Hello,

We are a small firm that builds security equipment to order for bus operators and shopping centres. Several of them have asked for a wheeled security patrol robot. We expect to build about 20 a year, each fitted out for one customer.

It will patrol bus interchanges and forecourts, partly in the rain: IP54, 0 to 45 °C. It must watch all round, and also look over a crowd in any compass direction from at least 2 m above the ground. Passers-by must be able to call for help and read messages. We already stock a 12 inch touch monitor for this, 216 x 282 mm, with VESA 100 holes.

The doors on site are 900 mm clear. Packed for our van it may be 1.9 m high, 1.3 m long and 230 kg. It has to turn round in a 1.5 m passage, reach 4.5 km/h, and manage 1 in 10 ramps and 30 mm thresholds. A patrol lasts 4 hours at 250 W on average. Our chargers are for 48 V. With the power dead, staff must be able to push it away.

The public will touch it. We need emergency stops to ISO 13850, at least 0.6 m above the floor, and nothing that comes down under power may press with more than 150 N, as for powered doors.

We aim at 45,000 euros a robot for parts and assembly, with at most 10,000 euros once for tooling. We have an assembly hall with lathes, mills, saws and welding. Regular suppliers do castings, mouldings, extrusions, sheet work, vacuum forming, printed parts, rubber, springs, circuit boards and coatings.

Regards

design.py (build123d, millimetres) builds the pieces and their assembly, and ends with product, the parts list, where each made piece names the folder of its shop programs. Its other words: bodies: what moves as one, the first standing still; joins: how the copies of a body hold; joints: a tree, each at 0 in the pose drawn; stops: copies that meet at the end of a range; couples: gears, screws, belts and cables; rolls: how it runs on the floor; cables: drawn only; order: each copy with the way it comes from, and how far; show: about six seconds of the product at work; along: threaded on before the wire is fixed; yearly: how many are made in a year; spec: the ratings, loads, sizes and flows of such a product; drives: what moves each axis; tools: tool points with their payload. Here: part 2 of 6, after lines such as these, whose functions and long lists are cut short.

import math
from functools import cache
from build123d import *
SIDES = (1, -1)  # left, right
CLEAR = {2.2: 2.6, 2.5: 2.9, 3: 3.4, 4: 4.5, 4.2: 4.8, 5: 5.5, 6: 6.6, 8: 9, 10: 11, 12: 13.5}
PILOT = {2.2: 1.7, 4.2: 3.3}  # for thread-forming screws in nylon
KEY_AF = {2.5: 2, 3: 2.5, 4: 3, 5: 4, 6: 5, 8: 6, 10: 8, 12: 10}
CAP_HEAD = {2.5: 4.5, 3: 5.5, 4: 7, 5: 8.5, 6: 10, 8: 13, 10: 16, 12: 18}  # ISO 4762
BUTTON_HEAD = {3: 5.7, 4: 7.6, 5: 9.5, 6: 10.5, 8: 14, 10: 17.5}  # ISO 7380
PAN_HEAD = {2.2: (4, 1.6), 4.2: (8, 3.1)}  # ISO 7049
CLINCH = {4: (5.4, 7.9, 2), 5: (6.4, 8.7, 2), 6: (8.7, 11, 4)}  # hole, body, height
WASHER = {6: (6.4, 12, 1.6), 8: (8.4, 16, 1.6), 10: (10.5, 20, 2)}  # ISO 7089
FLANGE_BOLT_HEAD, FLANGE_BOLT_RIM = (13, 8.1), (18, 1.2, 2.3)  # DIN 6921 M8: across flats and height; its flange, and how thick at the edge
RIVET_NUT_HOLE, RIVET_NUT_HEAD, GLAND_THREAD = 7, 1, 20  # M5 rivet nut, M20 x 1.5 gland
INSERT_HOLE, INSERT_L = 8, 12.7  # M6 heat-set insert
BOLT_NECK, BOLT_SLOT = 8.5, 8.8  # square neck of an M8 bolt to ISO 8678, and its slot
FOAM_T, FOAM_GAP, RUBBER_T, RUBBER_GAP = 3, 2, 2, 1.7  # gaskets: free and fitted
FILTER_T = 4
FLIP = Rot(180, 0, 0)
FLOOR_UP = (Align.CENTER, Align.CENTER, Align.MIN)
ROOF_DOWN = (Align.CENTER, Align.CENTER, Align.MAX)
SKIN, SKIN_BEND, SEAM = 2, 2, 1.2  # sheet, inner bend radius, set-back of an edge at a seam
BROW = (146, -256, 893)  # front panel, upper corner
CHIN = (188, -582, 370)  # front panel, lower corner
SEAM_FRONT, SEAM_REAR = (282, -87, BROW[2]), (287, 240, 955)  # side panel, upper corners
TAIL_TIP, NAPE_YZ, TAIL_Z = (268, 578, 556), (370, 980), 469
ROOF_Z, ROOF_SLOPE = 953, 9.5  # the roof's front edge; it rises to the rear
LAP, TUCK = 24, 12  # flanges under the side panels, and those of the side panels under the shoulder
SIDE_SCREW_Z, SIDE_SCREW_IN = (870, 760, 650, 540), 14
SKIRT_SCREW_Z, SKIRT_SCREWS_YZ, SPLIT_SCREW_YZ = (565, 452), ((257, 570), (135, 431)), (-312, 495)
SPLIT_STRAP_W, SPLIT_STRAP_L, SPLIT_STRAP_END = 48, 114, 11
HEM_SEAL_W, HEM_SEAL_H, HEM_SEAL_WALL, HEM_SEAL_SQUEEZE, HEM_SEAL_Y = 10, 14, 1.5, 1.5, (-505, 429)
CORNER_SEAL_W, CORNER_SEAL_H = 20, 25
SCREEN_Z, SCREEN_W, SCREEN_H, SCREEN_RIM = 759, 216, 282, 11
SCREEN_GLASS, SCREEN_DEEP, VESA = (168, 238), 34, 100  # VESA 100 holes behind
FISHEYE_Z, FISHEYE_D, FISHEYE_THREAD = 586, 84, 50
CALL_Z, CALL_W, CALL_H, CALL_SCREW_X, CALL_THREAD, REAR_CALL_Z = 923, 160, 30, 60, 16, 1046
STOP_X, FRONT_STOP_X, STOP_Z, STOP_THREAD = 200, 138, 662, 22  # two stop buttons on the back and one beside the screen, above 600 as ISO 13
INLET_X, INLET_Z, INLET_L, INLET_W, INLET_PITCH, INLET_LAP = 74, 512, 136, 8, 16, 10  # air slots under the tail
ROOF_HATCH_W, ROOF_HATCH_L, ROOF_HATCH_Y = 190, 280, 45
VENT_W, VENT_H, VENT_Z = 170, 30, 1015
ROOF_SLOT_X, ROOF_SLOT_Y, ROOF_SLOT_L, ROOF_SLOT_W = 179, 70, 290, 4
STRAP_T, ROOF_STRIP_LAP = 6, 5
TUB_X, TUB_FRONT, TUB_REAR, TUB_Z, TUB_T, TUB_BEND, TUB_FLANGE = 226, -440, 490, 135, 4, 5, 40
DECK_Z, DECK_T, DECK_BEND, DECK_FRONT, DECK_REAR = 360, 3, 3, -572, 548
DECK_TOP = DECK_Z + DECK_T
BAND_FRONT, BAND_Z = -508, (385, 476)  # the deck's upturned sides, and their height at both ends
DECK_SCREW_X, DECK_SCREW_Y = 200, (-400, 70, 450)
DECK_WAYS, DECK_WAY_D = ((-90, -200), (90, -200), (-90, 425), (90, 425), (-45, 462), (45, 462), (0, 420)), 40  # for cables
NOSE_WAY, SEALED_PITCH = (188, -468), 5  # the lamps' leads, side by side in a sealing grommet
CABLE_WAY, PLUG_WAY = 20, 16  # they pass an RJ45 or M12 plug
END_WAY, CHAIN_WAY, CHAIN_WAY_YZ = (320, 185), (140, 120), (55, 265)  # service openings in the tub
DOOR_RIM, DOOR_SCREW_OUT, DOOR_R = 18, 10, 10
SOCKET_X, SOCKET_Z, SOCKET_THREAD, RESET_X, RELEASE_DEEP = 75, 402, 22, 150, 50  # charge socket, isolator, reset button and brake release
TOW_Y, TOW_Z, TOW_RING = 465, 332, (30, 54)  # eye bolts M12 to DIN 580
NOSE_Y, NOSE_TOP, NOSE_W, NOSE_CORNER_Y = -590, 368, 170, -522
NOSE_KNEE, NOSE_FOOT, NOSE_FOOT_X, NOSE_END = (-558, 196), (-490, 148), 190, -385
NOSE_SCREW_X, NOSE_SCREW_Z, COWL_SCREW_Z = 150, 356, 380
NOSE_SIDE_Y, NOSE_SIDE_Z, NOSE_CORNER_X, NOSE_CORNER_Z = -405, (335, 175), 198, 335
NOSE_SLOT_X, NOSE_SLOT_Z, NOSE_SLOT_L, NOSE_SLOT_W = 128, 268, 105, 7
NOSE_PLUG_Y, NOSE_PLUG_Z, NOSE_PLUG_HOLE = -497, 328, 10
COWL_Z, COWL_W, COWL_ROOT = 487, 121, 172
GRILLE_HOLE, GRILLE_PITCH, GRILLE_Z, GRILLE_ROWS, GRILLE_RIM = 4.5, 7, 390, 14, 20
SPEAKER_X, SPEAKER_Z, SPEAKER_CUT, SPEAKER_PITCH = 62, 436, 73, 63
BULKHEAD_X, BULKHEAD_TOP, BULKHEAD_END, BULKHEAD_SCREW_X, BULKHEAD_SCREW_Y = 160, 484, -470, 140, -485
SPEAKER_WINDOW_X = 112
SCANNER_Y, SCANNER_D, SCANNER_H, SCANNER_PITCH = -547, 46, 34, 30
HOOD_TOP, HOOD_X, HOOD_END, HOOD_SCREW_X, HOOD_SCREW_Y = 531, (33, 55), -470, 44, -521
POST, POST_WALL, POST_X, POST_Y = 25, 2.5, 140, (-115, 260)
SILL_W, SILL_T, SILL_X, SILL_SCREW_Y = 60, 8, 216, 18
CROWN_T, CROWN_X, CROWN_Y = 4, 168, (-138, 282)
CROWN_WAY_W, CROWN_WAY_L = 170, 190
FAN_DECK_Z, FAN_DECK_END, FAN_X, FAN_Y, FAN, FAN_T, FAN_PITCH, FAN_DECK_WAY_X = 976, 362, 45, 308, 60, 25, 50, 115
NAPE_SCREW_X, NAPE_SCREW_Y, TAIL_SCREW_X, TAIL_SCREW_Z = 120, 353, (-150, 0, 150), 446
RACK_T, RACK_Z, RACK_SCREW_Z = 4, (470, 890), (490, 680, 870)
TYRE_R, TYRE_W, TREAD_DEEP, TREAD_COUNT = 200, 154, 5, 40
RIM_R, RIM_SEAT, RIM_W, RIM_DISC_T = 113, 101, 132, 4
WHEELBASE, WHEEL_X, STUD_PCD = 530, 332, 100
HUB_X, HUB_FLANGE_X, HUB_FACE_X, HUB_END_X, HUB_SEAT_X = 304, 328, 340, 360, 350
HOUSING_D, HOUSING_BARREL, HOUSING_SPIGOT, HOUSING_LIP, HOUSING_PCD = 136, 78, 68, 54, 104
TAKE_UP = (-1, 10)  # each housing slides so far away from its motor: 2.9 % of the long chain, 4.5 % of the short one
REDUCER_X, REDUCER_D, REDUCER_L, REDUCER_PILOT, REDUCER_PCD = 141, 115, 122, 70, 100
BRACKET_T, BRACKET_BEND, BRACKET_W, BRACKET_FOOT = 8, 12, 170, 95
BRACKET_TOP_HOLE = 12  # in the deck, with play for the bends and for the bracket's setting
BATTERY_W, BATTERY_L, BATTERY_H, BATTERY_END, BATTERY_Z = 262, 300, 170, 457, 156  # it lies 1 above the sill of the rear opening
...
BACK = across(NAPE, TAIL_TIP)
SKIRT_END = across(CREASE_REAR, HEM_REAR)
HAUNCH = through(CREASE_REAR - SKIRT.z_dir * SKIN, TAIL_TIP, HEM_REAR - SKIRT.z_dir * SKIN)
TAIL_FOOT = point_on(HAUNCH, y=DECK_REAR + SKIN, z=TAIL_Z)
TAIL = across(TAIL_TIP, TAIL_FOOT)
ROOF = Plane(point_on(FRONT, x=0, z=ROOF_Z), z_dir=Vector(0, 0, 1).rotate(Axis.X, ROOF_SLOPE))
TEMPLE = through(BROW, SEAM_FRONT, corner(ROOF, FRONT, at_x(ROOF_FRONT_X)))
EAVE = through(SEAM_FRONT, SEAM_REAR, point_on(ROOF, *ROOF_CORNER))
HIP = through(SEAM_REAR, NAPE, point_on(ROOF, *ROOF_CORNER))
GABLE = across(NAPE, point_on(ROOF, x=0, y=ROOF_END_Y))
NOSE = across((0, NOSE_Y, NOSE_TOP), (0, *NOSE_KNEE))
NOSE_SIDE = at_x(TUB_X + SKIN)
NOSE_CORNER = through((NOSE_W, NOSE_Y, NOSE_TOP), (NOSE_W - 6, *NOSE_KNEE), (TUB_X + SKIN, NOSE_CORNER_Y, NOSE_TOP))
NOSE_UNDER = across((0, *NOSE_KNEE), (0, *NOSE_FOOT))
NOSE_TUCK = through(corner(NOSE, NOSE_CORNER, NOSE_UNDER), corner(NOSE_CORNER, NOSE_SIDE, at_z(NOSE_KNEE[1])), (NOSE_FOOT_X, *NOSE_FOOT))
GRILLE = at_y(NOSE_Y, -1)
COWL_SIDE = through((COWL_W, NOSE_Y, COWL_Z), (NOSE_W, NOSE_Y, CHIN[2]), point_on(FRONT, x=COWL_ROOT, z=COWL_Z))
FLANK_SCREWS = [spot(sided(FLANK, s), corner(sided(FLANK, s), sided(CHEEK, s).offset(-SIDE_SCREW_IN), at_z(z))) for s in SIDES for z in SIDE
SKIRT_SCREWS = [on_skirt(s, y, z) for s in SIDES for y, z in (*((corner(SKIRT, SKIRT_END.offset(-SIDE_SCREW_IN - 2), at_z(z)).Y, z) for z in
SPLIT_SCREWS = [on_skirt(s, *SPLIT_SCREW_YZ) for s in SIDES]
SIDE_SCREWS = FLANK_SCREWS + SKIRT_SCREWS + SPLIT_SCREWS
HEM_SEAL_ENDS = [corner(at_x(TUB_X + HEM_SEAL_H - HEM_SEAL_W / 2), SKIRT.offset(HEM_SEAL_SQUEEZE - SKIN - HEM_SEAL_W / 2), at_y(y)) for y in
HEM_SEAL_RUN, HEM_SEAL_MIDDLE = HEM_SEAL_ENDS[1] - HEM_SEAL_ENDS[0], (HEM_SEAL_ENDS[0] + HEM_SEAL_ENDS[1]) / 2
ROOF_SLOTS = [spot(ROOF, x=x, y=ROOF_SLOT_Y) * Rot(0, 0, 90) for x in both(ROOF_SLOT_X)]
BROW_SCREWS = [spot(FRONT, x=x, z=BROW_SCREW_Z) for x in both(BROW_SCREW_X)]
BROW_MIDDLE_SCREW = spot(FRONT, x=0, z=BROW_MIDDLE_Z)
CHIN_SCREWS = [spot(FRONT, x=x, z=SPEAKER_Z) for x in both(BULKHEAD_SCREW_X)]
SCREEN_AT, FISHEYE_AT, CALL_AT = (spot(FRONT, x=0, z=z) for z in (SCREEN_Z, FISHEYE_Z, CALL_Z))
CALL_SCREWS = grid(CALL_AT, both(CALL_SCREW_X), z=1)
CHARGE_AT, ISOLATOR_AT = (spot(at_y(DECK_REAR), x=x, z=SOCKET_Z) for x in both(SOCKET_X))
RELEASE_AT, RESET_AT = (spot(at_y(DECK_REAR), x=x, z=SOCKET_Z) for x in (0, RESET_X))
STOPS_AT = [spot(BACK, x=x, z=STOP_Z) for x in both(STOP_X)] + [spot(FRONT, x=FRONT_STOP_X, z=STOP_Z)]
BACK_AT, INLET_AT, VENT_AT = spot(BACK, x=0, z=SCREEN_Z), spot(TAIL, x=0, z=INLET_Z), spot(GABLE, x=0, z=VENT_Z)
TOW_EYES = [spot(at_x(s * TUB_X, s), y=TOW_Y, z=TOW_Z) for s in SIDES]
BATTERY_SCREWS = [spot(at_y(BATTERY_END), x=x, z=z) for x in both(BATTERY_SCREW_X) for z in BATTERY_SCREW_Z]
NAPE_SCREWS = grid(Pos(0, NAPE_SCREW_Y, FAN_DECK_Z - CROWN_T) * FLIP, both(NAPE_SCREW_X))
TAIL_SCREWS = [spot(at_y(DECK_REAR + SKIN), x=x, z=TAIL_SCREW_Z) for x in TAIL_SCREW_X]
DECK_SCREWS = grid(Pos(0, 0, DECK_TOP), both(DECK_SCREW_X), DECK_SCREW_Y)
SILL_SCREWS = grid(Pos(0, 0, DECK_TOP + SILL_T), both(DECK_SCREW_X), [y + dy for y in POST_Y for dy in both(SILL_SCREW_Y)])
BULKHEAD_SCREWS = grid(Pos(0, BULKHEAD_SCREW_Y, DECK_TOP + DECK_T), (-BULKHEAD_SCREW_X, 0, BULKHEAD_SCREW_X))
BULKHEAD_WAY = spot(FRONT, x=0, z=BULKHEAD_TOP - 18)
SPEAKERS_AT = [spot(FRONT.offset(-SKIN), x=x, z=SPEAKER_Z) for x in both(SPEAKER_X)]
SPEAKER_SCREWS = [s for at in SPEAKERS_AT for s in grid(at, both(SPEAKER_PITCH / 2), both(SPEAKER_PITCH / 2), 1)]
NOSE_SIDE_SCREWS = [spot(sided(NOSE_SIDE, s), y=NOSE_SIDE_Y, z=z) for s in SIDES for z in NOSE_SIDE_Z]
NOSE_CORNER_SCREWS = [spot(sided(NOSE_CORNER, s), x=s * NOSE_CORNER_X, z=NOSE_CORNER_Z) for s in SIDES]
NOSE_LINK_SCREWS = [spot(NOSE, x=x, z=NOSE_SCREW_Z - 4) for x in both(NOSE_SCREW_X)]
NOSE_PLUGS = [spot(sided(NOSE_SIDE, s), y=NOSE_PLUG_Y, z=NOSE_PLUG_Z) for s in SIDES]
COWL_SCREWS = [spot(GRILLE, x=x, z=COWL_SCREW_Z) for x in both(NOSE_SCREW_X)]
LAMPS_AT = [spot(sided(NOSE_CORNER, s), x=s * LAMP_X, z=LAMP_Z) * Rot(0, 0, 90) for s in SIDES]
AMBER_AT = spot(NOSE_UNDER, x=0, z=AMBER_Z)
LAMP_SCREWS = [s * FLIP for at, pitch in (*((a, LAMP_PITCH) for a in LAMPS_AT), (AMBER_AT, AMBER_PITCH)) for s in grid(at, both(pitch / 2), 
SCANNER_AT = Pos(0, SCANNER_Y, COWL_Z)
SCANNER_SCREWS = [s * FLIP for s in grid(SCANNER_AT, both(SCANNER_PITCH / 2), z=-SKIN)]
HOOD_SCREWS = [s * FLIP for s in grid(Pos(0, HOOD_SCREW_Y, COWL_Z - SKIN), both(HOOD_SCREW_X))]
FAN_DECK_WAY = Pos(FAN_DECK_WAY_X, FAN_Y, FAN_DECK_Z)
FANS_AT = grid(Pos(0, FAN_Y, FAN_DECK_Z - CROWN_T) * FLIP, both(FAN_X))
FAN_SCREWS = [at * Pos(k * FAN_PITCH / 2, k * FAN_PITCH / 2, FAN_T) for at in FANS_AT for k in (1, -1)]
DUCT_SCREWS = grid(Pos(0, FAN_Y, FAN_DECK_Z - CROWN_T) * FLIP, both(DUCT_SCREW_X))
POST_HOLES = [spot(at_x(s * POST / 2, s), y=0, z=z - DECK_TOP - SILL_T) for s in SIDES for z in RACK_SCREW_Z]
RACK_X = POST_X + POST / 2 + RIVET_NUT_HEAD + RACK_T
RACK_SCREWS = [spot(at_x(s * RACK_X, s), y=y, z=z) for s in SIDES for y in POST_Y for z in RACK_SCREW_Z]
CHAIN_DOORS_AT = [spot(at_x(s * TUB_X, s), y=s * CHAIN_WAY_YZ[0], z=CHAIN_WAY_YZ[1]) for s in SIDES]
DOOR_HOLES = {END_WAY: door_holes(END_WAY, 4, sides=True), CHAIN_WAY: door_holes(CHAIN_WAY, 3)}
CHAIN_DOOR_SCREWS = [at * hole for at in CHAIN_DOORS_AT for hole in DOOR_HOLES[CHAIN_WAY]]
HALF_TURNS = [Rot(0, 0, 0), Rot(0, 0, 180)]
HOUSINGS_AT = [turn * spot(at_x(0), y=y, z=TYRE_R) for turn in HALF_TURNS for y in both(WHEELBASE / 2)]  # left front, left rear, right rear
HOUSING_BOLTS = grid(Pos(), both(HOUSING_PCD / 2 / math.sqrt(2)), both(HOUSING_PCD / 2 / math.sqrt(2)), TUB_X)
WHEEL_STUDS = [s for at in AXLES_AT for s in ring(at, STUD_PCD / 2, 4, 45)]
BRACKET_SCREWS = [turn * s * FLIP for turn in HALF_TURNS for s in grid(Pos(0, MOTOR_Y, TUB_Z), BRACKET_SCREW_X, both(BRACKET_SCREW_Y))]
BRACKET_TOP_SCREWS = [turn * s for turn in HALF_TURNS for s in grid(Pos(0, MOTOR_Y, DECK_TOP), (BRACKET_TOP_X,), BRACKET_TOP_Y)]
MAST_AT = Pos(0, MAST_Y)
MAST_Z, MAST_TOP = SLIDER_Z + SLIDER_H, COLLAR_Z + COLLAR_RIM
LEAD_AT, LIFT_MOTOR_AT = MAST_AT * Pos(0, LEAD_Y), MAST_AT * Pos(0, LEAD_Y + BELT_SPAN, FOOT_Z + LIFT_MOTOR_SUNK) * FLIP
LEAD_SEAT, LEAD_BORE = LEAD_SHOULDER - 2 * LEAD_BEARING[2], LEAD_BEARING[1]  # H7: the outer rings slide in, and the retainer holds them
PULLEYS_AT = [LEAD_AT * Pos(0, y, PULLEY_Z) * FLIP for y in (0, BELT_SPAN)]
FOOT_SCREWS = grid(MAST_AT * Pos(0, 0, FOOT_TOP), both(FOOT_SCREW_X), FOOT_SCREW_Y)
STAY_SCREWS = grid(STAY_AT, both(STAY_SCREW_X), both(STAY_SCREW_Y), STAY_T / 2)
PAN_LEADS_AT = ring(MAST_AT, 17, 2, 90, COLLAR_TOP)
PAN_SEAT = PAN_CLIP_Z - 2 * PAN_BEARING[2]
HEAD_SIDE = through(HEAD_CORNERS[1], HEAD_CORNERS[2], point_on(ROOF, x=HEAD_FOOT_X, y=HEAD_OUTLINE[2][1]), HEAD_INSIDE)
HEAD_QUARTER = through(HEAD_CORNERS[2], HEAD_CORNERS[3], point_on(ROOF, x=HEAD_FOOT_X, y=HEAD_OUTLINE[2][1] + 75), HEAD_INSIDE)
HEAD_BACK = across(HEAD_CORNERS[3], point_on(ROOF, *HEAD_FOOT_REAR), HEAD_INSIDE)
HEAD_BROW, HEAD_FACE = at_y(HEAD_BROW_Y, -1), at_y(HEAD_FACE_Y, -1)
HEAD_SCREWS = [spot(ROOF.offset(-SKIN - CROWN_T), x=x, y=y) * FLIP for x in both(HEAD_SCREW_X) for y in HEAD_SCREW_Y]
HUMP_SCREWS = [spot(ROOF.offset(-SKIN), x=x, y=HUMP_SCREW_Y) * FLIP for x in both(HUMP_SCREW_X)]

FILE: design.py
SIGN_AT, EYE_AT = spot(HEAD_FACE, x=0, z=SIGN_Z), spot(HEAD_BROW, x=0, z=EYE_Z)
SIGN_SCREWS = grid(SIGN_AT * FLIP, both(SIGN_SCREW_X), z=SIGN_DEEP + HEAD_WALL)
BEZEL_SCREWS = [spot(face.offset(SKIN), x=x, z=z) for face, (half, z) in zip((HEAD_BROW, HEAD_FACE), BEZEL_SCREWS_XZ) for x in both(half)]
EYE_SCREWS = [spot(HEAD_BROW.offset(EYE_PLATE[2]), x=x, z=EYE_SCREW_Z) for x in both(EYE_SCREW_X)]
HATCH_SCREWS = [spot(HEAD_BACK, x=x, z=z) for half, z in HATCH_SCREWS_XZ for x in both(half)]
WING_SCREWS = [Plane(point_on(sided(face, s).offset(-HEAD_WALL), y=y, z=z), (0, 1, 0), Vector(-s, 0, 0).rotate(Axis.Y, -s * WING_SCREW_LEAN)).offset(3).location
               for s in SIDES for face, y in ((HEAD_SIDE, WING_Y[0] + WING_SCREW_IN), (HEAD_QUARTER, WING_Y[1] - WING_SCREW_IN)) for z in WING_SCREW_Z]
WING_WAYS = [spot(sided(HEAD_SIDE, s), y=-10, z=(WING_Z[0] + WING_Z[2]) / 2) for s in SIDES]
BLINKERS_AT = [spot(at_x(s * WING_X[1], s), y=sum(WING_Y) / 2, z=(WING_Z[1] + WING_Z[2]) / 2) for s in SIDES]
SPOTS_AT = [spot(at_y(WING_Y[0], -1), x=s * SPOT_X, z=SPOT_Z) for s in SIDES]
AERIALS_AT = [Pos(s * AERIAL_X, AERIAL_Y, WING_Z[2]) for s in SIDES]
HUMP_BACK = across((0, *HUMP_LIP), (0, HUMP_BROW_Y, HUMP_TOP))
HUMP_SIDE = through((HUMP_X[1], *HUMP_LIP), (HUMP_X[0], HUMP_BROW_Y, HUMP_TOP), (HUMP_X[0] + 14, HUMP_FRONT, HUMP_TOP))
GNSS_AT, GNSS_WAY = Pos(0, GNSS_Y, HUMP_TOP), spot(ROOF, x=0, y=HUMP_SCREW_Y)
CALLS_AT = [CALL_AT * Pos(0, 0, 1), spot(HUMP_BACK, x=0, z=REAR_CALL_Z)]
ROOF_HATCH_AT = spot(ROOF, x=0, y=ROOF_HATCH_Y)

# Turret
TURRET_FACES = [MAST_AT * Rot(0, 0, 60 * k) * spot(at_y(-TURRET_FLAT, -1), x=0, z=(HEAD_TOP + TURRET_TOP) / 2) for k in range(6)]
PANE_HOLE = Pos(0, TURRET_EYE_Z - (HEAD_TOP + TURRET_TOP) / 2)
TURRET_EYES = [face * PANE_HOLE * Pos(0, 0, -TURRET_WALL - TURRET_PAD) for face in TURRET_FACES]
TURRET_EYE_SCREWS = [s for at in TURRET_EYES for s in grid(at, both(TURRET_EYE_PITCH / 2), z=TURRET_PAD - 0.5)]  # sunk under the panes
PANE_HOLES = grid(Pos(), both(PANE_SCREW_X), (PANE_SCREW_Z - (HEAD_TOP + TURRET_TOP) / 2,))
PANE_SCREWS = [face * hole for face in TURRET_FACES for hole in PANE_HOLES]
TURRET_SCREWS = ring(MAST_AT, TURRET_SCREW_R, 6, 0, HEAD_TOP + TURRET_FLANGE)
CAP_SCREWS = ring(MAST_AT, CAP_SCREW_R, 6, 0, TURRET_TOP + CAP_WALL)
CAP_PLUGS = lifted(CAP_SCREWS, CAP_TOP - TURRET_TOP - CAP_WALL)
LIDAR_AT = Pos(0, LIDAR_Y, CAP_TOP - LIDAR_SUNK)
LIDAR_DRAIN = LIDAR_AT * Pos(0, LIDAR_DRAIN_Y)
LIDAR_LEAD = LIDAR_AT * Rot(0, 0, LIDAR_LEAD_TURN)  # the lead runs along its x
LIDAR_GROMMET_AT = LIDAR_LEAD * Pos((LIDAR_D + 1 + LIDAR_GROMMET) / 2, 0)


def rack_face(side):
    return at_x(side * RACK_X, side)


def unit_at(name):
    a, b = UNITS[name][4]
    if name in RIGHT_UNITS | LEFT_UNITS:
        return spot(rack_face(1 if name in LEFT_UNITS else -1), y=a, z=b)
    floor = TUB_Z + TUB_T if name in TUB_UNITS else DECK_TOP if name in DECK_UNITS else MAST_TOP + COLLAR_FLOOR
    return Pos(a, b, floor) * HALF_TURNS[name in DECK_UNITS]


def unit_holes(name):
    """What stands in the tub is screwed from below; the rest have ears."""
    length, width = UNITS[name][:2]
    if name in TUB_UNITS:
        return grid(FLIP, both(length / 2 - BASE_HOLE_IN), both(width / 2 - BASE_HOLE_IN), TUB_T)
    return grid(Pos(), both(length / 2 + EAR / 2 + 1), both(width / 2 - 12) if width > 100 else (0,), EAR_T)


def unit_screws(name):
    return [unit_at(name) * hole for hole in unit_holes(name)]


TUB_UNIT_SCREWS, DECK_UNIT_SCREWS, RACK_UNIT_SCREWS = ([s for name in units for s in unit_screws(name)] for units in (TUB_UNITS, DECK_UNITS, LEFT_UNITS | RIGHT_UNITS))
BOARD_AT = spot(rack_face(1).offset(BOARD_LIFT), y=BOARD_YZ[0], z=BOARD_YZ[1])
BOARD_HOLES = grid(Pos(), both(BOARD_L / 2 - BOARD_HOLE_IN), both(BOARD_W / 2 - BOARD_HOLE_IN), BOARD_T)
BOARD_PLUGS = {"supply": (-33, 27), "serial": (-8, 29), "call button": (14, 29), "sign": (32, 29),
               **{name: (15 * k - 37.5, -29) for k, name in enumerate(("red", "blue", "amber", "blinkers", "spots", "fans"))}}
BOARD_SCREWS = [BOARD_AT * hole for hole in BOARD_HOLES]

# Bought parts and small fasteners
END_WALLS_AT = [spot(at_y(y, way), x=0, z=(TUB_Z + DECK_Z) / 2) for y, way in ((TUB_FRONT, 1), (TUB_REAR, -1))]
GROMMETS_AT = [Pos(x, y, DECK_TOP) for x, y in DECK_WAYS]
SLEEVE_GROMMETS, SEALING_GROMMETS = [GNSS_WAY, FAN_DECK_WAY], [Pos(*NOSE_WAY, DECK_TOP), BULKHEAD_WAY * Pos(0, 0, -SKIN)]
MOTOR_X = REDUCER_X - REDUCER_L
STUDS_AT = [s * FLIP for s in lifted(WHEEL_STUDS, HUB_FLANGE_X)]
WHEEL_NUTS = lifted(WHEEL_STUDS, HUB_FACE_X + RIM_DISC_T)
BRACKET_WASHERS = behind(BRACKET_SCREWS, TUB_T + BRACKET_T)
BRACKET_NUTS = lifted(BRACKET_WASHERS, WASHER[8][2])
RIVET_NUTS = lifted(RACK_SCREWS, -RACK_T - RIVET_NUT_HEAD)
ROOF_STRIPS_AT = lifted(ROOF_SLOTS, -SKIN - RUBBER_T)
LEAD_SLEEVES = lifted(PAN_LEADS_AT, -COLLAR_LID)
BOARD_SPACERS = lifted(BOARD_SCREWS, -BOARD_T - BOARD_LIFT)
SOCKET_NUTS = behind([CHARGE_AT, ISOLATOR_AT, RELEASE_AT], DECK_T) + behind(STOPS_AT, SKIN)
TOW_NUTS = behind(TOW_EYES, TUB_T)
FOOT_SPACERS = lifted(FOOT_SCREWS, DECK_TOP - FOOT_TOP)
LEAD_BEARINGS = lifted([LEAD_AT], LEAD_SEAT, LEAD_SEAT + LEAD_BEARING[2])
PAN_BEARINGS = lifted([MAST_AT], PAN_SEAT, PAN_SEAT + PAN_BEARING[2])
SET_SCREWS = [at * spot(at_x(9), y=0, z=3.75) for at in PULLEYS_AT]
HEAD_INSERTS = lifted(HEAD_SCREWS, -SKIN - CROWN_T)
AERIAL_NUTS = behind(AERIALS_AT, WING_WALL)
GNSS_NUT, LIDAR_WASHER = GNSS_AT * Pos(0, 0, -HUMP_WALL) * FLIP, LIDAR_AT * Pos(0, 0, -LIDAR_FLOOR) * FLIP
LIDAR_SCREW = LIDAR_WASHER * Pos(0, 0, WASHER[6][2])
FISHEYE_NUT = FISHEYE_AT * Pos(0, 0, -SKIN) * FLIP
BUTTON_NUTS = behind([CALL_AT], SKIN + STRAP_T) + behind(CALLS_AT[1:], HUMP_WALL) + behind([RESET_AT], DECK_T)
SLIP_RING_AT = MAST_AT * Pos(0, 0, COLLAR_TOP - COLLAR_LID)
CLINCHED = {  # by thread: the sheets that carry self-clinching nuts, and their places
    4: {"Deck-1": behind(DECK_UNIT_SCREWS, EAR_T + DECK_T)},
    5: {"Front panel-1": behind(FLANK_SCREWS, 2 * SKIN), "Rear panel-1": behind(SKIRT_SCREWS, 2 * SKIN) + behind(NAPE_SCREWS, CROWN_T + SKIN),
        **{f"Skirt strap-{k + 1}": behind([screw], 2 * SKIN) for k, screw in enumerate(SPLIT_SCREWS)},
        "Tub-1": behind(NOSE_SIDE_SCREWS, SKIN + TUB_T), "Deck-1": behind(TAIL_SCREWS + NOSE_CORNER_SCREWS, SKIN + DECK_T), "Bulkhead-1": behind(CHIN_SCREWS, SKIN + DECK_T),
        **{f"Nose link-{k + 1}": behind([NOSE_LINK_SCREWS[k], COWL_SCREWS[k]], SKIN + DECK_T) for k in range(2)}},
    6: {"Tub-1": behind(DECK_SCREWS, DECK_T + TUB_T) + behind(SILL_SCREWS, SILL_T + DECK_T + TUB_T), "Battery tray-1": behind(BATTERY_SCREWS, BATTERY_EAR_T + TRAY_T),
        "Deck-1": behind(FOOT_SCREWS, FOOT_TOP - DECK_Z) + behind(BULKHEAD_SCREWS, 2 * DECK_T), "Crown-1": behind(STAY_SCREWS, STAY_T + CROWN_T)}}
CLINCH_NUTS = {d: [s for spots in sheets.values() for s in spots] for d, sheets in CLINCHED.items()}
CLINCH_SHEETS = {d: [sheet for sheet, spots in sheets.items() for _ in spots] for d, sheets in CLINCHED.items()}


# ---- Standard fasteners ----

def hex_socket(top, across_flats, depth):
    with BuildSketch(Plane.XY.offset(top)) as outline:
        RegularPolygon(across_flats / 2, 6, major_radius=False)
    extrude(outline.sketch, -depth, mode=Mode.SUBTRACT)


@cache
def make_cap_screw(d, length):
    with BuildPart() as screw:
        Cylinder(CAP_HEAD[d] / 2, d, align=FLOOR_UP)
        Cylinder(d / 2, length, align=ROOF_DOWN)
        hex_socket(d, KEY_AF[d], d / 2)
    return screw.part


@cache
def make_button_screw(d, length):
    r, k = BUTTON_HEAD[d] / 2, 0.55 * d
    with BuildPart() as screw:
        with BuildSketch(Plane.XZ):
            with BuildLine():
                Polyline((0.45 * r, k), (0, k), (0, -length), (d / 2, -length), (d / 2, 0), (r, 0), (r, 0.15 * k))
                RadiusArc((r, 0.15 * k), (0.45 * r, k), -1.2 * r)
            make_face()
        revolve(axis=Axis.Z)
        hex_socket(k, 0.62 * d, 0.6 * k)
    return screw.part


@cache
def make_sunk_screw(d, length):
    with BuildPart() as screw:
        revolve(half_section([(0, 0), (1.12 * d, 0), (d / 2, -0.62 * d), (d / 2, -length), (0, -length)]), Axis.Z)
        hex_socket(0, 0.62 * d, 0.4 * d)
    return screw.part


@cache
def make_tapping_screw(d, length):
    head, k = PAN_HEAD[d]
    with BuildPart() as screw:
        Cylinder(head / 2, k, align=FLOOR_UP)
        fillet(screw.edges().sort_by(Axis.Z)[-1], k / 2)
        Cylinder(d / 2, length, align=ROOF_DOWN)
        with Locations((0, 0, k)):
            for turn in (0, 90):
                Box(head / 2, d / 5, k, rotation=(0, 0, turn), mode=Mode.SUBTRACT)
    return screw.part


@cache
def make_nut(d, across_flats, height):
    with BuildPart() as nut:
        with BuildSketch():
            RegularPolygon(across_flats / 2, 6, major_radius=False)
            Circle(d / 2, mode=Mode.SUBTRACT)
        extrude(amount=height)
    return nut.part


@cache
def make_hex_screw(d, length, across_flats, height):
    with BuildPart() as screw:
        add(make_nut(d, across_flats, height))
        post([Pos(0, 0, height)], d, length + height)
    return screw.part


@cache
def make_flange_bolt():
    rim, edge, root = FLANGE_BOLT_RIM
    with BuildPart() as bolt:
        add(make_hex_screw(8, 16, *FLANGE_BOLT_HEAD))
        revolve(half_section([(0, 0), (rim / 2, 0), (rim / 2, edge), (FLANGE_BOLT_HEAD[0] / 2 - 0.5, root), (0, root)]), Axis.Z)
    return bolt.part


@cache
def make_lock_nut(d, across_flats, height):
    with BuildPart() as nut:
        add(make_nut(d, across_flats, 0.74 * height))
        add(make_ring(d, 0.9 * across_flats, height))
    return nut.part


@cache
def make_insert():
    """Drawn at the size of its hole, without the knurl that melts into the wall."""
    with BuildPart() as insert:
        post([Pos()], INSERT_HOLE + 0.04, INSERT_L)
        drill([Pos()], 6, INSERT_L)
    return insert.part


@cache
def make_square_neck_bolt():
    with BuildPart() as bolt:
        add(lens_dome(18, 2.5, 14, 4.9))
        extrude(rounded(Pos(), BOLT_NECK, BOLT_NECK, 1), -3)
        post([Pos()], 8, 30)
    return bolt.part


@cache
def make_eye_bolt():
    inside, outside = TOW_RING
    with BuildPart() as bolt:
        post([Pos(0, 0, 10)], inside, 10)
        post([Pos()], 12, 20.5)
        with Locations(Pos(0, 0, outside / 2 - 0.5) * Rot(90, 0, 0)):
            Torus((outside + inside) / 4, (outside - inside) / 4)
    return bolt.part


@cache
def make_blanking_plug(hole, depth, head=0):
    """Flush in its hole, or with a head that lies on the wall."""
    with BuildPart() as plug:
        post([Pos()], hole + 0.04, depth)
        if head:
            Cylinder(head / 2, 1.5, align=FLOOR_UP)
            fillet(plug.edges().sort_by(Axis.Z)[-1], 1)
    return plug.part


@cache
def make_pad_screw(length):
    with BuildPart() as screw:
        post([Pos()], PAD_D, length)
        chamfer(screw.edges().filter_by(GeomType.CIRCLE), 0.8)
        hex_socket(0, 4, 4)
    return screw.part


@cache
def make_ring(bore, outside, height):
    """A washer, a sleeve or a plain ring, standing on z = 0."""
    with BuildPart() as part:
        Cylinder(outside / 2, height, align=FLOOR_UP)
        Cylinder(bore / 2, height, align=FLOOR_UP, mode=Mode.SUBTRACT)
    return part.part


@cache
def make_clinch_nut(d):
    hole, body, height = CLINCH[d]
    with BuildPart() as nut:
        revolve(half_section([(d / 2, -0.9), (hole / 2, -0.9), (hole / 2, 0), (body / 2, 0), (body / 2, height), (d / 2, height)]), Axis.Z)
    return nut.part


@cache
def make_rivet_nut():
    with BuildPart() as nut:
        revolve(half_section([(2.8, RIVET_NUT_HEAD), (5, RIVET_NUT_HEAD), (5, 0), (RIVET_NUT_HOLE / 2, 0), (RIVET_NUT_HOLE / 2, -12), (2.5, -12), (2.5, -6.5), (2.8, -6.5)]), Axis.Z)
    return nut.part


@cache
def make_gland():
    r = GLAND_THREAD / 2
    with BuildPart() as gland:
        revolve(half_section([(4.5, -9), (r, -9), (r, 6), (12, 6), (12, 20), (9, 25), (4.5, 25)]), Axis.Z)
        add(make_nut(GLAND_THREAD - 1, 24, 4))
    return gland.part


@cache
def make_foam_frame(length, width, radius, rim):
    """A gasket round an opening, at its free thickness."""
    with BuildPart() as gasket:
        extrude(rounded(Pos(), length + 2 * rim, width + 2 * rim, radius + rim), FOAM_T)
        extrude(rounded(Pos(), length, width, radius), FOAM_T, mode=Mode.SUBTRACT)
    return gasket.part


@cache
def make_bearing_inner(bore, outside, width):
    return make_ring(bore, bore + 0.32 * (outside - bore), width)


@cache
def make_bearing_outer(bore, outside, width):
    """The outer ring with its balls and seals, which stand back from its faces."""
    inner, face, r = (bore + 0.32 * (outside - bore)) / 2 + 0.05, (outside - 0.3 * (outside - bore)) / 2, outside / 2
    with BuildPart() as race:
        revolve(half_section([(inner, 0.3), (face, 0.3), (face, 0), (r, 0), (r, width), (face, width), (face, width - 0.3), (inner, width - 0.3)]), Axis.Z)
    return race.part


@cache
def make_circlip(bore, outside, thickness):
    with BuildPart() as clip:
        add(make_ring(bore, outside, thickness))
        with Locations((outside / 2, 0)):
            Box(outside, bore / 6, 3 * thickness, mode=Mode.SUBTRACT)
    return clip.part


# ---- Shell: 2 mm aluminium, folded ----

def make_front_panel():
    """Front face with both cheeks, a flange under each side panel, and the pointed ends of the skirts."""
    top, bottom = at_z(BROW[2]), at_z(CHIN[2])
    walls, bends = [facet(FRONT, top, CHEEK, bottom, sided(CHEEK, -1))], []
    for side in SIDES:
        cheek, lap, skirt, n = sided(CHEEK, side), sided(FLANK.offset(-SKIN), side), sided(SKIRT, side), len(walls)
        walls += [facet(cheek, top, lap, skirt, bottom, FRONT),
                  facet(lap, top.offset(-8), cheek.offset(-LAP), skirt.offset(-5), cheek),
                  facet(skirt, cheek, SKIRT_SPLIT, HEM)]
        bends += [(0, n), (n, n + 1), (n, n + 2)]
    with BuildPart() as panel:
        add(fold(walls, bends, SKIN, SKIN_BEND, SEAM))
        extrude(rounded(SCREEN_AT, SCREEN_W - 2 * SCREEN_RIM + 1, SCREEN_H - 2 * SCREEN_RIM + 1, 4), -SKIN, mode=Mode.SUBTRACT)
        extrude(rounded(spot(FRONT, x=0, z=COWL_Z - 3) * Pos(0, -100), 2 * SPEAKER_WINDOW_X, 200, 6), -SKIN, mode=Mode.SUBTRACT)  # for the loudspeakers
        drill([FISHEYE_AT], FISHEYE_THREAD + 0.5, SKIN)
        drill(STOPS_AT[2:], STOP_THREAD + 0.3, SKIN)
        drill(BROW_SCREWS + CHIN_SCREWS, CLEAR[5], SKIN)
        drill([BROW_MIDDLE_SCREW], CLEAR[3], SKIN)
        drill(FLANK_SCREWS, CLINCH[5][0], 2 * SKIN)
    return about(SCREEN_AT, panel.part)


def make_left_panel():
    """Flank and skirt; a flange along its top hooks under the shoulder's eave."""
    tuck = EAVE.offset(-SKIN)
    walls = [facet(FLANK, tuck, CHEEK, SKIRT, QUARTER), facet(SKIRT, FLANK, SKIRT_SPLIT, HEM, SKIRT_END),
             facet(tuck, FLANK, at_y(SEAM_FRONT[1] + 6), FLANK.offset(-TUCK), at_y(SEAM_REAR[1] - 8))]
    with BuildPart() as panel:
        add(fold(walls, [(0, 1), (0, 2)], SKIN, SKIN_BEND, SEAM))
        drill([s for s in SIDE_SCREWS if s.position.X > 0], CLEAR[5], SKIN)
    return panel.part


def make_right_panel():
    with BuildPart() as panel:
        add(mirror(make_left_panel(), Plane.YZ, mode=Mode.PRIVATE))
    return panel.part


def make_rear_panel():
    """Back, both quarters and the tail under them; one flange lies on the fan deck, one on the deck's rear wall, and two reach forward behind the skirts."""
    top, drop, foot = at_z(FAN_DECK_Z + SKIN), at_y(DECK_REAR + SKIN), across(HEM_REAR, TAIL_FOOT)
    reach = across(*((0, y, z) for y, z in SKIRT_SCREWS_YZ), inside=TAIL_TIP).offset(SIDE_SCREW_IN)
    walls = [facet(BACK, top, QUARTER, TAIL, sided(QUARTER, -1)),
             facet(TAIL, BACK, HAUNCH, drop, sided(HAUNCH, -1)),
             facet(top, BACK, at_x(160), at_y(NAPE_SCREW_Y - 11), at_x(-160)),
             facet(drop, TAIL, at_x(TUB_X - 10), at_z(TAIL_SCREW_Z - 12), at_x(10 - TUB_X))]
    bends = [(0, 1), (0, 2), (1, 3)]
    for side in SIDES:
        quarter, haunch, skirt, n = sided(QUARTER, side), sided(HAUNCH, side), sided(SKIRT.offset(-SKIN), side), len(walls)
        lap = sided(FLANK.offset(-SKIN), side)
        walls += [facet(quarter, sided(HIP, side), BACK, haunch, lap),
                  facet(haunch, quarter, TAIL, foot, skirt),
                  facet(lap, at_z(SEAM_REAR[2] - 25), quarter, at_z(CREASE_REAR.Z + 25), quarter.offset(-10)),
                  facet(skirt, at_z(SKIRT_SCREW_Z[0] + 14), haunch, across(*HEM_SEAL_ENDS).offset(-3), reach)]
        bends += [(0, n), (n, n + 1), (n, n + 2), (n + 1, n + 3)]
    with BuildPart() as panel:
        add(fold(walls, bends, SKIN, SKIN_BEND, SEAM))
        drill(TAIL_SCREWS, CLEAR[5], SKIN)
        drill(NAPE_SCREWS, CLINCH[5][0], CROWN_T + SKIN)
        drill(SKIRT_SCREWS, CLINCH[5][0], 2 * SKIN)
        drill(STOPS_AT[:2], STOP_THREAD + 0.3, SKIN)
        for at in grid(INLET_AT, both(INLET_X), (-INLET_PITCH, 0, INLET_PITCH)):
            extrude(slot(at, INLET_L, INLET_W), -SKIN, mode=Mode.SUBTRACT)
    return about(BACK_AT, panel.part)


def make_inlet_filter():
    """Open-cell foam behind the slots of the tail."""
    with BuildPart() as pad:
        extrude(rounded(Pos(), 2 * (INLET_X + INLET_LAP) + INLET_L, 2 * (INLET_PITCH + INLET_LAP) + INLET_W, 5), -FILTER_T)
    return pad.part


@cache
def make_skirt_strap():
    """Bonded behind the front panel's skirt; it backs the seam there and takes the side panel's screw."""
    with BuildPart() as strap:
        extrude(rounded(Pos(0, SPLIT_STRAP_END - SPLIT_STRAP_L / 2), SPLIT_STRAP_W, SPLIT_STRAP_L, 4), SKIN)
        drill([Pos(0, 0, SKIN)], CLINCH[5][0], SKIN)
    return strap.part

def make_corner_seal(side):
    """A foam strip on the deck, from the bulkhead's end to the hem seal; drawn free, before the front panel squeezes it."""
    pressed = [face.offset(HEM_SEAL_SQUEEZE - SKIN) for face in (FRONT, CHEEK, SKIRT)]
    bounds = [*pressed[:2], -NOSE_CORNER.offset(-SKIN - CORNER_SEAL_W), at_x(BULKHEAD_X, -1), at_y(CHIN[1] + SKIN, -1), at_z(DECK_TOP + CORNER_SEAL_H)]
    lots = ([at_z(DECK_TOP, -1), NOSE_CORNER.offset(-SKIN), at_x(TUB_X), at_y(BAND_FRONT)], [at_z(CHIN[2] + SEAM, -1), pressed[2], at_y(BAND_FRONT)],
            [at_z(CHIN[2] + SEAM, -1), pressed[2], at_x(TUB_X, -1), across(HEM_SEAL_ENDS[0], HEM_SEAL_ENDS[0] + HEM_SEAL_RUN.cross(Vector(1, 0, 0)), CHIN)])
    with BuildPart() as seal:
        for lot in lots:
            add(faceted([sided(plane, side) for plane in bounds + lot]))
    return seal.part


@cache
def make_hem_seal():
    """A hollow D section on the deck's side, which the skirt presses; drawn free."""
    r = HEM_SEAL_W / 2
    with BuildPart() as seal:
        with BuildSketch(Plane.YZ):
            for inset, mode in ((0, Mode.ADD), (HEM_SEAL_WALL, Mode.SUBTRACT)):
                with Locations((0, inset)):
                    Rectangle(HEM_SEAL_W - 2 * inset, HEM_SEAL_H - r - inset, align=(Align.CENTER, Align.MIN), mode=mode)
                with Locations((0, HEM_SEAL_H - r)):
                    Circle(r - inset, mode=mode)
        extrude(amount=HEM_SEAL_RUN.length / 2, both=True)
    return seal.part


def make_shoulder():
    """The roof and its eight flaps."""
    chain = [FRONT, TEMPLE, EAVE, HIP, GABLE, sided(HIP, -1), sided(EAVE, -1), sided(TEMPLE, -1)]
    below = [at_z(BROW[2]), at_z(BROW[2]), FLANK, QUARTER, at_z(NAPE.Z), sided(QUARTER, -1), sided(FLANK, -1), at_z(BROW[2])]
    walls = [facet(ROOF, *chain)] + [facet(flap, ROOF, chain[k - 1], below[k], chain[(k + 1) % 8]) for k, flap in enumerate(chain)]
    with BuildPart() as cover:
        add(fold(walls, [(0, k) for k in range(1, 9)], SKIN, SKIN_BEND, SEAM, relief=0.8))
        extrude(rounded(ROOF_HATCH_AT, ROOF_HATCH_W, ROOF_HATCH_L, 15), -SKIN, mode=Mode.SUBTRACT)
        extrude(rounded(VENT_AT, VENT_W, VENT_H, 8), -SKIN, mode=Mode.SUBTRACT)
        for at in ROOF_SLOTS:
            extrude(slot(at, ROOF_SLOT_L, ROOF_SLOT_W), -SKIN, mode=Mode.SUBTRACT)
        drill([CALL_AT], CALL_THREAD + 0.3, SKIN)
        drill(CALL_SCREWS, CLEAR[4], SKIN + 1)
        drill(HEAD_SCREWS, CLEAR[6], CROWN_T + SKIN)
        drill(HUMP_SCREWS, CLEAR[4.2], SKIN)
        drill([GNSS_WAY], CABLE_WAY, SKIN)  # for the leads of the satellite antenna and the rear call button
    return cover.part


@cache
def make_roof_strip():
    """Closes a slot of the roof from below."""
    with BuildPart() as strip:
        extrude(slot(Pos(), ROOF_SLOT_L + 2 * ROOF_STRIP_LAP, ROOF_SLOT_W + 2 * ROOF_STRIP_LAP), RUBBER_T)
    return strip.part


# ---- Nose ----

def make_nose():
    top, floor = at_z(NOSE_TOP), at_z(NOSE_FOOT[1], -1)
    walls = [facet(NOSE, top, NOSE_CORNER, NOSE_UNDER, sided(NOSE_CORNER, -1)), facet(NOSE_UNDER, NOSE, NOSE_TUCK, floor, sided(NOSE_TUCK, -1)),
             facet(floor, NOSE_UNDER, NOSE_TUCK, at_x(TUB_X - 8), at_y(TUB_FRONT - 7), at_x(8 - TUB_X), sided(NOSE_TUCK, -1))]
    bends = [(0, 1), (1, 2)]
    for side in SIDES:
        bevel, flank, tuck, n = sided(NOSE_CORNER, side), sided(NOSE_SIDE, side), sided(NOSE_TUCK, side), len(walls)
        walls += [facet(bevel, top, flank, tuck, NOSE), facet(flank, top, at_y(NOSE_END), floor, tuck, bevel), facet(tuck, bevel, flank, floor, NOSE_UNDER)]
        bends += [(0, n), (n, n + 1), (n, n + 2)]
    with BuildPart() as nose:
        add(fold(walls, bends, SKIN, SKIN_BEND))
        drill(NOSE_SIDE_SCREWS + NOSE_CORNER_SCREWS + NOSE_LINK_SCREWS, CLEAR[5], SKIN)
        drill(LAMP_SCREWS, CLEAR[4], SKIN)
        drill(LAMPS_AT + [AMBER_AT], 8, SKIN)
        drill(NOSE_PLUGS, NOSE_PLUG_HOLE, SKIN)
        extrude(slot(spot(NOSE, x=NOSE_SLOT_X, z=NOSE_SLOT_Z) * Rot(0, 0, 90), NOSE_SLOT_L, NOSE_SLOT_W), -SKIN, mode=Mode.SUBTRACT)
    return nose.part


def make_cowl():
    """The perforated face over the loudspeakers, with a ledge for the scanner."""
    top, bottom, back = at_z(COWL_Z), at_z(CHIN[2] - 1), FRONT.offset(2.2)
    walls = [facet(GRILLE, top, COWL_SIDE, bottom, sided(COWL_SIDE, -1)), facet(top, GRILLE, COWL_SIDE, back, sided(COWL_SIDE, -1))]
    walls += [facet(sided(COWL_SIDE, side), GRILLE, top, back, bottom) for side in SIDES]
    holes = []
    for row in range(GRILLE_ROWS):
        z = GRILLE_Z + row * GRILLE_PITCH * math.sin(math.radians(60))
        count = int((corner(GRILLE, COWL_SIDE, at_z(z)).X - GRILLE_RIM) / GRILLE_PITCH) * 2 + row % 2
        holes += [Wire.make_circle(GRILLE_HOLE / 2, Plane(((k - (count - 1) / 2) * GRILLE_PITCH, NOSE_Y, z), z_dir=GRILLE.z_dir)) for k in range(count)]
    with BuildPart() as cowl:
        add(fold(walls, [(0, 1), (0, 2), (0, 3)], SKIN, SKIN_BEND, perforate={0: holes}))
        drill(COWL_SCREWS, CLEAR[5], SKIN)
        drill(SCANNER_SCREWS, CLEAR[3], SKIN)
        drill(HOOD_SCREWS, CLEAR[4.2], SKIN)
        drill([SCANNER_AT], PLUG_WAY, SKIN)
    return cowl.part


@cache
def make_nose_link():
    """Joins the cowl to the nose from behind."""
    upper, lower = GRILLE.offset(-SKIN), NOSE.offset(-SKIN)
    walls = [facet(upper, at_z(COWL_SCREW_Z + 8), at_x(8), lower, at_x(-8)), facet(lower, upper, at_x(8), at_z(NOSE_SCREW_Z - 13), at_x(-8))]
    with BuildPart() as link:
        add(fold(walls, [(0, 1)], DECK_T, DECK_BEND))
        drill([Pos(NOSE_SCREW_X, 0) * s for s in (COWL_SCREWS[0], NOSE_LINK_SCREWS[0])], CLINCH[5][0], SKIN + DECK_T)
    return link.part


def make_bulkhead():
    """Stands on the deck; carries the loudspeakers and the foot of the front panel."""
    slope, foot, left, right = FRONT.offset(-SKIN), at_z(DECK_TOP, -1), at_x(BULKHEAD_X), at_x(-BULKHEAD_X)
    with BuildPart() as bulkhead:
        add(fold([facet(slope, at_z(BULKHEAD_TOP), left, foot, right), facet(foot, slope, left, at_y(BULKHEAD_END), right)], [(0, 1)], DECK_T, DECK_BEND))
        drill(SPEAKERS_AT, SPEAKER_CUT, DECK_T)
        drill(SPEAKER_SCREWS, 3, DECK_T + 1)
        drill(CHIN_SCREWS, CLINCH[5][0], SKIN + DECK_T)
        drill(BULKHEAD_SCREWS, CLEAR[6], DECK_T)
        drill([BULKHEAD_WAY], CABLE_WAY, SKIN + DECK_T)
    return bulkhead.part


def make_scanner_hood():
    roof, half = COWL_Z + SCANNER_H + 2, [(HOOD_X[0], SCANNER_Y - SCANNER_D / 2), (HOOD_X[1], HOOD_SCREW_Y), (HOOD_X[1], HOOD_END)]
    with BuildPart() as hood:
        extrude(polygon(Plane.XY.offset(roof), [*half, *((-x, y) for x, y in half[::-1])], 4), HOOD_TOP - roof)
        chamfer(hood.edges().group_by(Axis.Z)[-1], 2)
        extrude(rounded(Pos(0, HOOD_SCREW_Y + 18, COWL_Z), 2 * HOOD_SCREW_X + 14, 50, 4), roof - COWL_Z)
        with Locations((0, SCANNER_Y, COWL_Z)):
            Cylinder(SCANNER_D / 2 + 5, roof - COWL_Z, align=FLOOR_UP, mode=Mode.SUBTRACT)
        split(bisect_by=FRONT)
        drill(HOOD_SCREWS, PILOT[4.2], 15)
    return hood.part


def make_brow_strap():
    """Lies behind the seam of shoulder and front panel and takes the screws of both."""
    with BuildPart() as strap:
        extrude(polygon(Plane(CALL_AT * Pos(0, 0, -SKIN)), [(-139, -54), (139, -54), (139, -36), (80, 16), (-80, 16), (-139, -36)], 3), -STRAP_T)
        drill([CALL_AT], CALL_THREAD + 0.3, SKIN + STRAP_T)
        drill(CALL_SCREWS, 4, 1 + SKIN + STRAP_T)
        drill(BROW_SCREWS, 5, SKIN + STRAP_T)
        drill([BROW_MIDDLE_SCREW], 3, SKIN + STRAP_T)
    return strap.part


def make_call_plate():
    with BuildPart() as plate:
        extrude(slot(Pos(), CALL_W, CALL_H), 1)
        drill([Pos(0, 0, 1)], CALL_THREAD + 0.3, 1)
        drill(grid(Pos(0, 0, 1), both(CALL_SCREW_X)), CLEAR[4], 1)
    return plate.part


def make_screen_gasket():
    return make_foam_frame(SCREEN_W - 2 * SCREEN_RIM + 2, SCREEN_H - 2 * SCREEN_RIM + 2, 2, SCREEN_RIM - 2)


def make_screen_clamp():
    """A hat section behind the screen; its feet press on the panel and draw the screen onto its gasket."""
    back, feet, ends, x = at_z(-SCREEN_DEEP - SKIN, -1), at_z(-2 * SKIN - FOAM_GAP, -1), [at_y(y) for y in both(VESA / 2 + 12)], SCREEN_W / 2 - SCREEN_RIM + 6
    walls, bends = [facet(back, ends[0], at_x(x), ends[1], at_x(-x))], []
    for side in SIDES:
        web, n = at_x(side * x, side), len(walls)
        walls += [facet(web, ends[0], back, ends[1], feet), facet(feet, ends[0], web, ends[1], at_x(side * (x + 18)))]
        bends += [(0, n), (n, n + 1)]
    with BuildPart() as clamp:
        add(fold(walls, bends, SKIN, SKIN_BEND))
        drill(grid(Pos(0, 0, -SCREEN_DEEP), both(VESA / 2), both(VESA / 2)), CLEAR[4], SKIN)
        extrude(rounded(Pos(0, 0, -SCREEN_DEEP), 70, 60, 8), -SKIN, mode=Mode.SUBTRACT)
    return clamp.part


# ---- Chassis: steel, folded ----

def make_tub():
    floor, top, front, rear = at_z(TUB_Z, -1), at_z(DECK_Z), at_y(TUB_FRONT), at_y(TUB_REAR)
    walls, bends = [facet(floor, front, at_x(TUB_X), rear, at_x(-TUB_X))], []
    for side in SIDES:
        wall, n = at_x(side * TUB_X, side), len(walls)
        walls += [facet(wall, front, floor, rear, top), facet(top, front, wall, rear, at_x(side * (TUB_X - TUB_FLANGE)))]
        bends += [(0, n), (n, n + 1)]
    with BuildPart() as tub:
        add(fold(walls, bends, TUB_T, TUB_BEND))
        travel = TAKE_UP[1] - TAKE_UP[0]
        for at in HOUSINGS_AT:  # level slots: the spigot carries the wheel's load in any setting, and the bolts' square necks can't turn
            middle = Pos(0, math.copysign(sum(TAKE_UP) / 2, at.position.Y)) * at
            extrude(slot(middle * Pos(0, 0, TUB_X), HOUSING_SPIGOT + 0.3 + travel, HOUSING_SPIGOT + 0.3), -TUB_T, mode=Mode.SUBTRACT)
            for bolt in HOUSING_BOLTS:
                extrude(rounded(middle * bolt, BOLT_SLOT + travel, BOLT_SLOT, 1), -TUB_T, mode=Mode.SUBTRACT)
        drill(TOW_EYES, CLEAR[12], TUB_T)
        drill(BRACKET_SCREWS, CLEAR[8], TUB_T)
        drill(DECK_SCREWS + SILL_SCREWS, CLINCH[6][0], SILL_T + DECK_T + TUB_T)
        drill(NOSE_SIDE_SCREWS, CLINCH[5][0], SKIN + TUB_T)
        drill(TUB_UNIT_SCREWS, CLEAR[6], TUB_T)
        for at in CHAIN_DOORS_AT:
            extrude(rounded(at, *CHAIN_WAY, DOOR_R), -TUB_T, mode=Mode.SUBTRACT)
        drill(CHAIN_DOOR_SCREWS, 4, SKIN + RUBBER_GAP + TUB_T)
    return tub.part


@cache
def make_end_wall():
    """Frames one end of the tub: the battery goes in through the rear one, the motor drive through the front one."""
    height = DECK_Z - TUB_Z - 2 * TUB_T
    with BuildPart() as wall:
        with BuildSketch():
            RectangleRounded(2 * (TUB_X - TUB_T) - 0.4, height - 0.4, TUB_BEND + 0.5)
            with Locations((0, height / 2)):
                Rectangle(2 * (TUB_X - TUB_FLANGE) - 1, 2 * TUB_T - 0.6)
            RectangleRounded(*END_WAY, DOOR_R, mode=Mode.SUBTRACT)
        extrude(amount=TUB_T)
        drill(DOOR_HOLES[END_WAY], 4, TUB_T, TUB_T)
    return wall.part


def make_battery_tray():
    """Welded on the tub's floor, level with the rear opening: the battery slides in between its sides and is screwed to their turned-out ends."""
    floor, x, feet = at_z(BATTERY_Z - TRAY_T, -1), BATTERY_W / 2 + TRAY_PLAY + TRAY_T, at_z(TUB_Z + TUB_T)
    front, rear, start, end = at_y(TRAY_Y[0] + TRAY_T), at_y(TRAY_Y[1] - TRAY_T, -1), at_y(TRAY_Y[0] + 14), at_y(BATTERY_END - BATTERY_EAR_T - TRAY_T, -1)
    top = across((0, start.origin.Y, TRAY_SIDE_Z[0]), (0, end.origin.Y, TRAY_SIDE_Z[1]))
    walls = [facet(floor, front, at_x(x), rear, at_x(-x)), *(facet(leg, floor, at_x(TRAY_LEG_X), feet, at_x(-TRAY_LEG_X)) for leg in (front, rear))]
    bends = [(0, 1), (0, 2)]
    for side in SIDES:
        wall, n = at_x(side * x, side), len(walls)
        walls += [facet(wall, floor, start, top, end), facet(end, wall, at_z(BATTERY_SCREW_Z[0] - 12), at_x(side * BATTERY_EAR_X), at_z(BATTERY_SCREW_Z[1] + 12))]
        bends += [(0, n), (n, n + 1)]
    with BuildPart() as tray:
        add(fold(walls, bends, TRAY_T, TRAY_BEND))
        extrude(rounded(Pos(0, BATTERY_END - BATTERY_L / 2, BATTERY_Z), *TRAY_WINDOW, 15), -TRAY_T, mode=Mode.SUBTRACT)
        drill(BATTERY_SCREWS, CLINCH[6][0], BATTERY_EAR_T + TRAY_T)
        drill([spot(at_x(x), y=WHEELBASE / 2, z=TYRE_R)], TRAY_NOTCH, 2 * x)
    return tray.part


@cache
def door_blank(way, thickness, opened=False):
    with BuildPart() as blank:
        extrude(rounded(Pos(), *(v + 2 * DOOR_RIM for v in way), DOOR_R), thickness)
        drill(DOOR_HOLES[way], CLEAR[4], RUBBER_GAP + SKIN)
        if opened:
            extrude(rounded(Pos(), *way, DOOR_R), thickness, mode=Mode.SUBTRACT)
    return blank.part


def make_end_door():
    return door_blank(END_WAY, SKIN)


def make_end_gasket():
    return door_blank(END_WAY, RUBBER_T, opened=True)


def make_chain_door():
    """Opens on the chains, to oil them, feel their slack and reach their joining links."""
    return door_blank(CHAIN_WAY, SKIN)


def make_chain_gasket():
    return door_blank(CHAIN_WAY, RUBBER_T, opened=True)


def make_deck():
    """The tub's lid. Its upturned sides are the black band under the shell."""
    floor, rear, left, right = at_z(DECK_Z, -1), at_y(DECK_REAR), at_x(TUB_X), at_x(-TUB_X, -1)
    edge = across((0, BAND_FRONT, BAND_Z[0]), (0, DECK_REAR, BAND_Z[1]))
    tabs = [-sided(NOSE_CORNER, side).offset(-SKIN - DECK_T) for side in SIDES]
    walls = [facet(floor, at_y(DECK_FRONT), tabs[0], left, rear, right, tabs[1]), facet(rear, floor, left, at_z(TAIL_Z - 4), right)]
    walls += [facet(side, floor, at_y(BAND_FRONT), edge, rear) for side in (left, right)]
    walls += [facet(tab, floor, at_x(side * (NOSE_CORNER_X - 12)), at_z(NOSE_CORNER_Z - 12), at_x(side * (NOSE_CORNER_X + 8))) for tab, side in zip(tabs, SIDES)]
    with BuildPart() as deck:
        add(fold(walls, [(0, k) for k in range(1, 6)], DECK_T, DECK_BEND))
        drill(DECK_SCREWS + SILL_SCREWS, CLEAR[6], SILL_T + DECK_T)
        drill(BRACKET_TOP_SCREWS, BRACKET_TOP_HOLE, DECK_T)
        drill(GROMMETS_AT, DECK_WAY_D, DECK_T)
        drill(SEALING_GROMMETS[:1], CABLE_WAY, DECK_T)
        drill([CHARGE_AT, ISOLATOR_AT, RELEASE_AT], SOCKET_THREAD + 0.3, DECK_T)
        drill([RESET_AT], CALL_THREAD + 0.3, DECK_T)
        drill(TAIL_SCREWS + NOSE_CORNER_SCREWS, CLINCH[5][0], SKIN + DECK_T)
        drill(BULKHEAD_SCREWS, CLINCH[6][0], 2 * DECK_T)
        drill(FOOT_SCREWS, CLINCH[6][0], FOOT_TOP - DECK_Z)
        drill(DECK_UNIT_SCREWS, CLINCH[4][0], EAR_T + DECK_T)
    return deck.part


@cache
def make_grommet():
    bore, groove, lip = DECK_WAY_D / 2 - 3, DECK_WAY_D / 2, DECK_WAY_D / 2 + 3
    with BuildPart() as grommet:
        revolve(half_section([(bore, 2), (lip, 2), (lip, 0), (groove, 0), (groove, -DECK_T), (lip, -DECK_T), (lip, -DECK_T - 2), (bore, -DECK_T - 2)]), Axis.Z)
    return grommet.part


@cache
def make_sleeve_grommet():
    r = CABLE_WAY / 2
    with BuildPart() as grommet:
        revolve(half_section([(r - 2, 2), (r + 3, 2), (r + 3, 0), (r, 0), (r, -6), (r - 2, -6)]), Axis.Z)
    return grommet.part


@cache
def make_sealing_grommet():
    """Where three leads go out of the dry body: to the nose's lamps, and to the scanner."""
    with BuildPart() as grommet:
        post([Pos()], CABLE_WAY, 6)
        post([Pos(0, 0, 2)], CABLE_WAY + 6, 2)
        drill(grid(Pos(0, 0, 2), (-SEALED_PITCH, 0, SEALED_PITCH)), 3, 8)
    return grommet.part


# ---- Upper frame: welded steel ----

def post_length(y):
    return point_on(ROOF.offset(-SKIN - CROWN_T), x=0, y=y).Z - DECK_TOP - SILL_T


@cache
def make_post(y):
    """A square tube, mitred to the roof's slope, drilled on both sides for the racks' rivet nuts."""
    with BuildPart() as tube:
        with BuildSketch():
            RectangleRounded(POST, POST, POST_WALL + 1)
            RectangleRounded(POST - 2 * POST_WALL, POST - 2 * POST_WALL, 1, mode=Mode.SUBTRACT)
        extrude(amount=post_length(y) + POST)
        split(bisect_by=Plane((0, 0, post_length(y)), z_dir=ROOF.z_dir), keep=Keep.BOTTOM)
        drill(POST_HOLES, RIVET_NUT_HOLE, POST_WALL)
    return tube.part


def make_front_post():
    return make_post(POST_Y[0])


def make_rear_post():
    return make_post(POST_Y[1])


@cache
def make_sill():
    with BuildPart() as sill:
        extrude(rounded(Pos(), 2 * SILL_X, SILL_W, 5), SILL_T)
        drill(grid(Pos(0, 0, SILL_T), both(DECK_SCREW_X), both(SILL_SCREW_Y)), CLEAR[6], SILL_T)
        drill(grid(Pos(0, 0, SILL_T), both(POST_X)), 8, SILL_T)  # drain the posts
    return sill.part


def make_crown():
    """The frame's top plate, under the roof."""
    top = ROOF.offset(-SKIN)
    length = (CROWN_Y[1] - CROWN_Y[0]) / math.cos(math.radians(ROOF_SLOPE))
    with BuildPart() as crown:
        extrude(rounded(spot(top, x=0, y=sum(CROWN_Y) / 2), 2 * CROWN_X, length, 12), -CROWN_T)
        extrude(rounded(spot(top, x=0, y=MAST_Y), CROWN_WAY_W, CROWN_WAY_L, 15), -CROWN_T, mode=Mode.SUBTRACT)
        drill(HEAD_SCREWS, CLEAR[6], CROWN_T)
        drill(STAY_SCREWS, CLINCH[6][0], STAY_T + CROWN_T)
    return crown.part


def make_fan_deck():
    front = POST_Y[1] + POST / 2
    with BuildPart() as plate:
        extrude(rounded(Pos(0, (front + FAN_DECK_END) / 2, FAN_DECK_Z), 2 * POST_X + POST + 10, FAN_DECK_END - front, 4), -CROWN_T)
        drill(FANS_AT, FAN - 3, CROWN_T)
        drill(FAN_SCREWS, 4, FAN_T + CROWN_T)
        drill(NAPE_SCREWS, CLEAR[5], CROWN_T)
        drill(DUCT_SCREWS, CLEAR[4.2], CROWN_T)
        drill([FAN_DECK_WAY], CABLE_WAY, CROWN_T)
    return plate.part
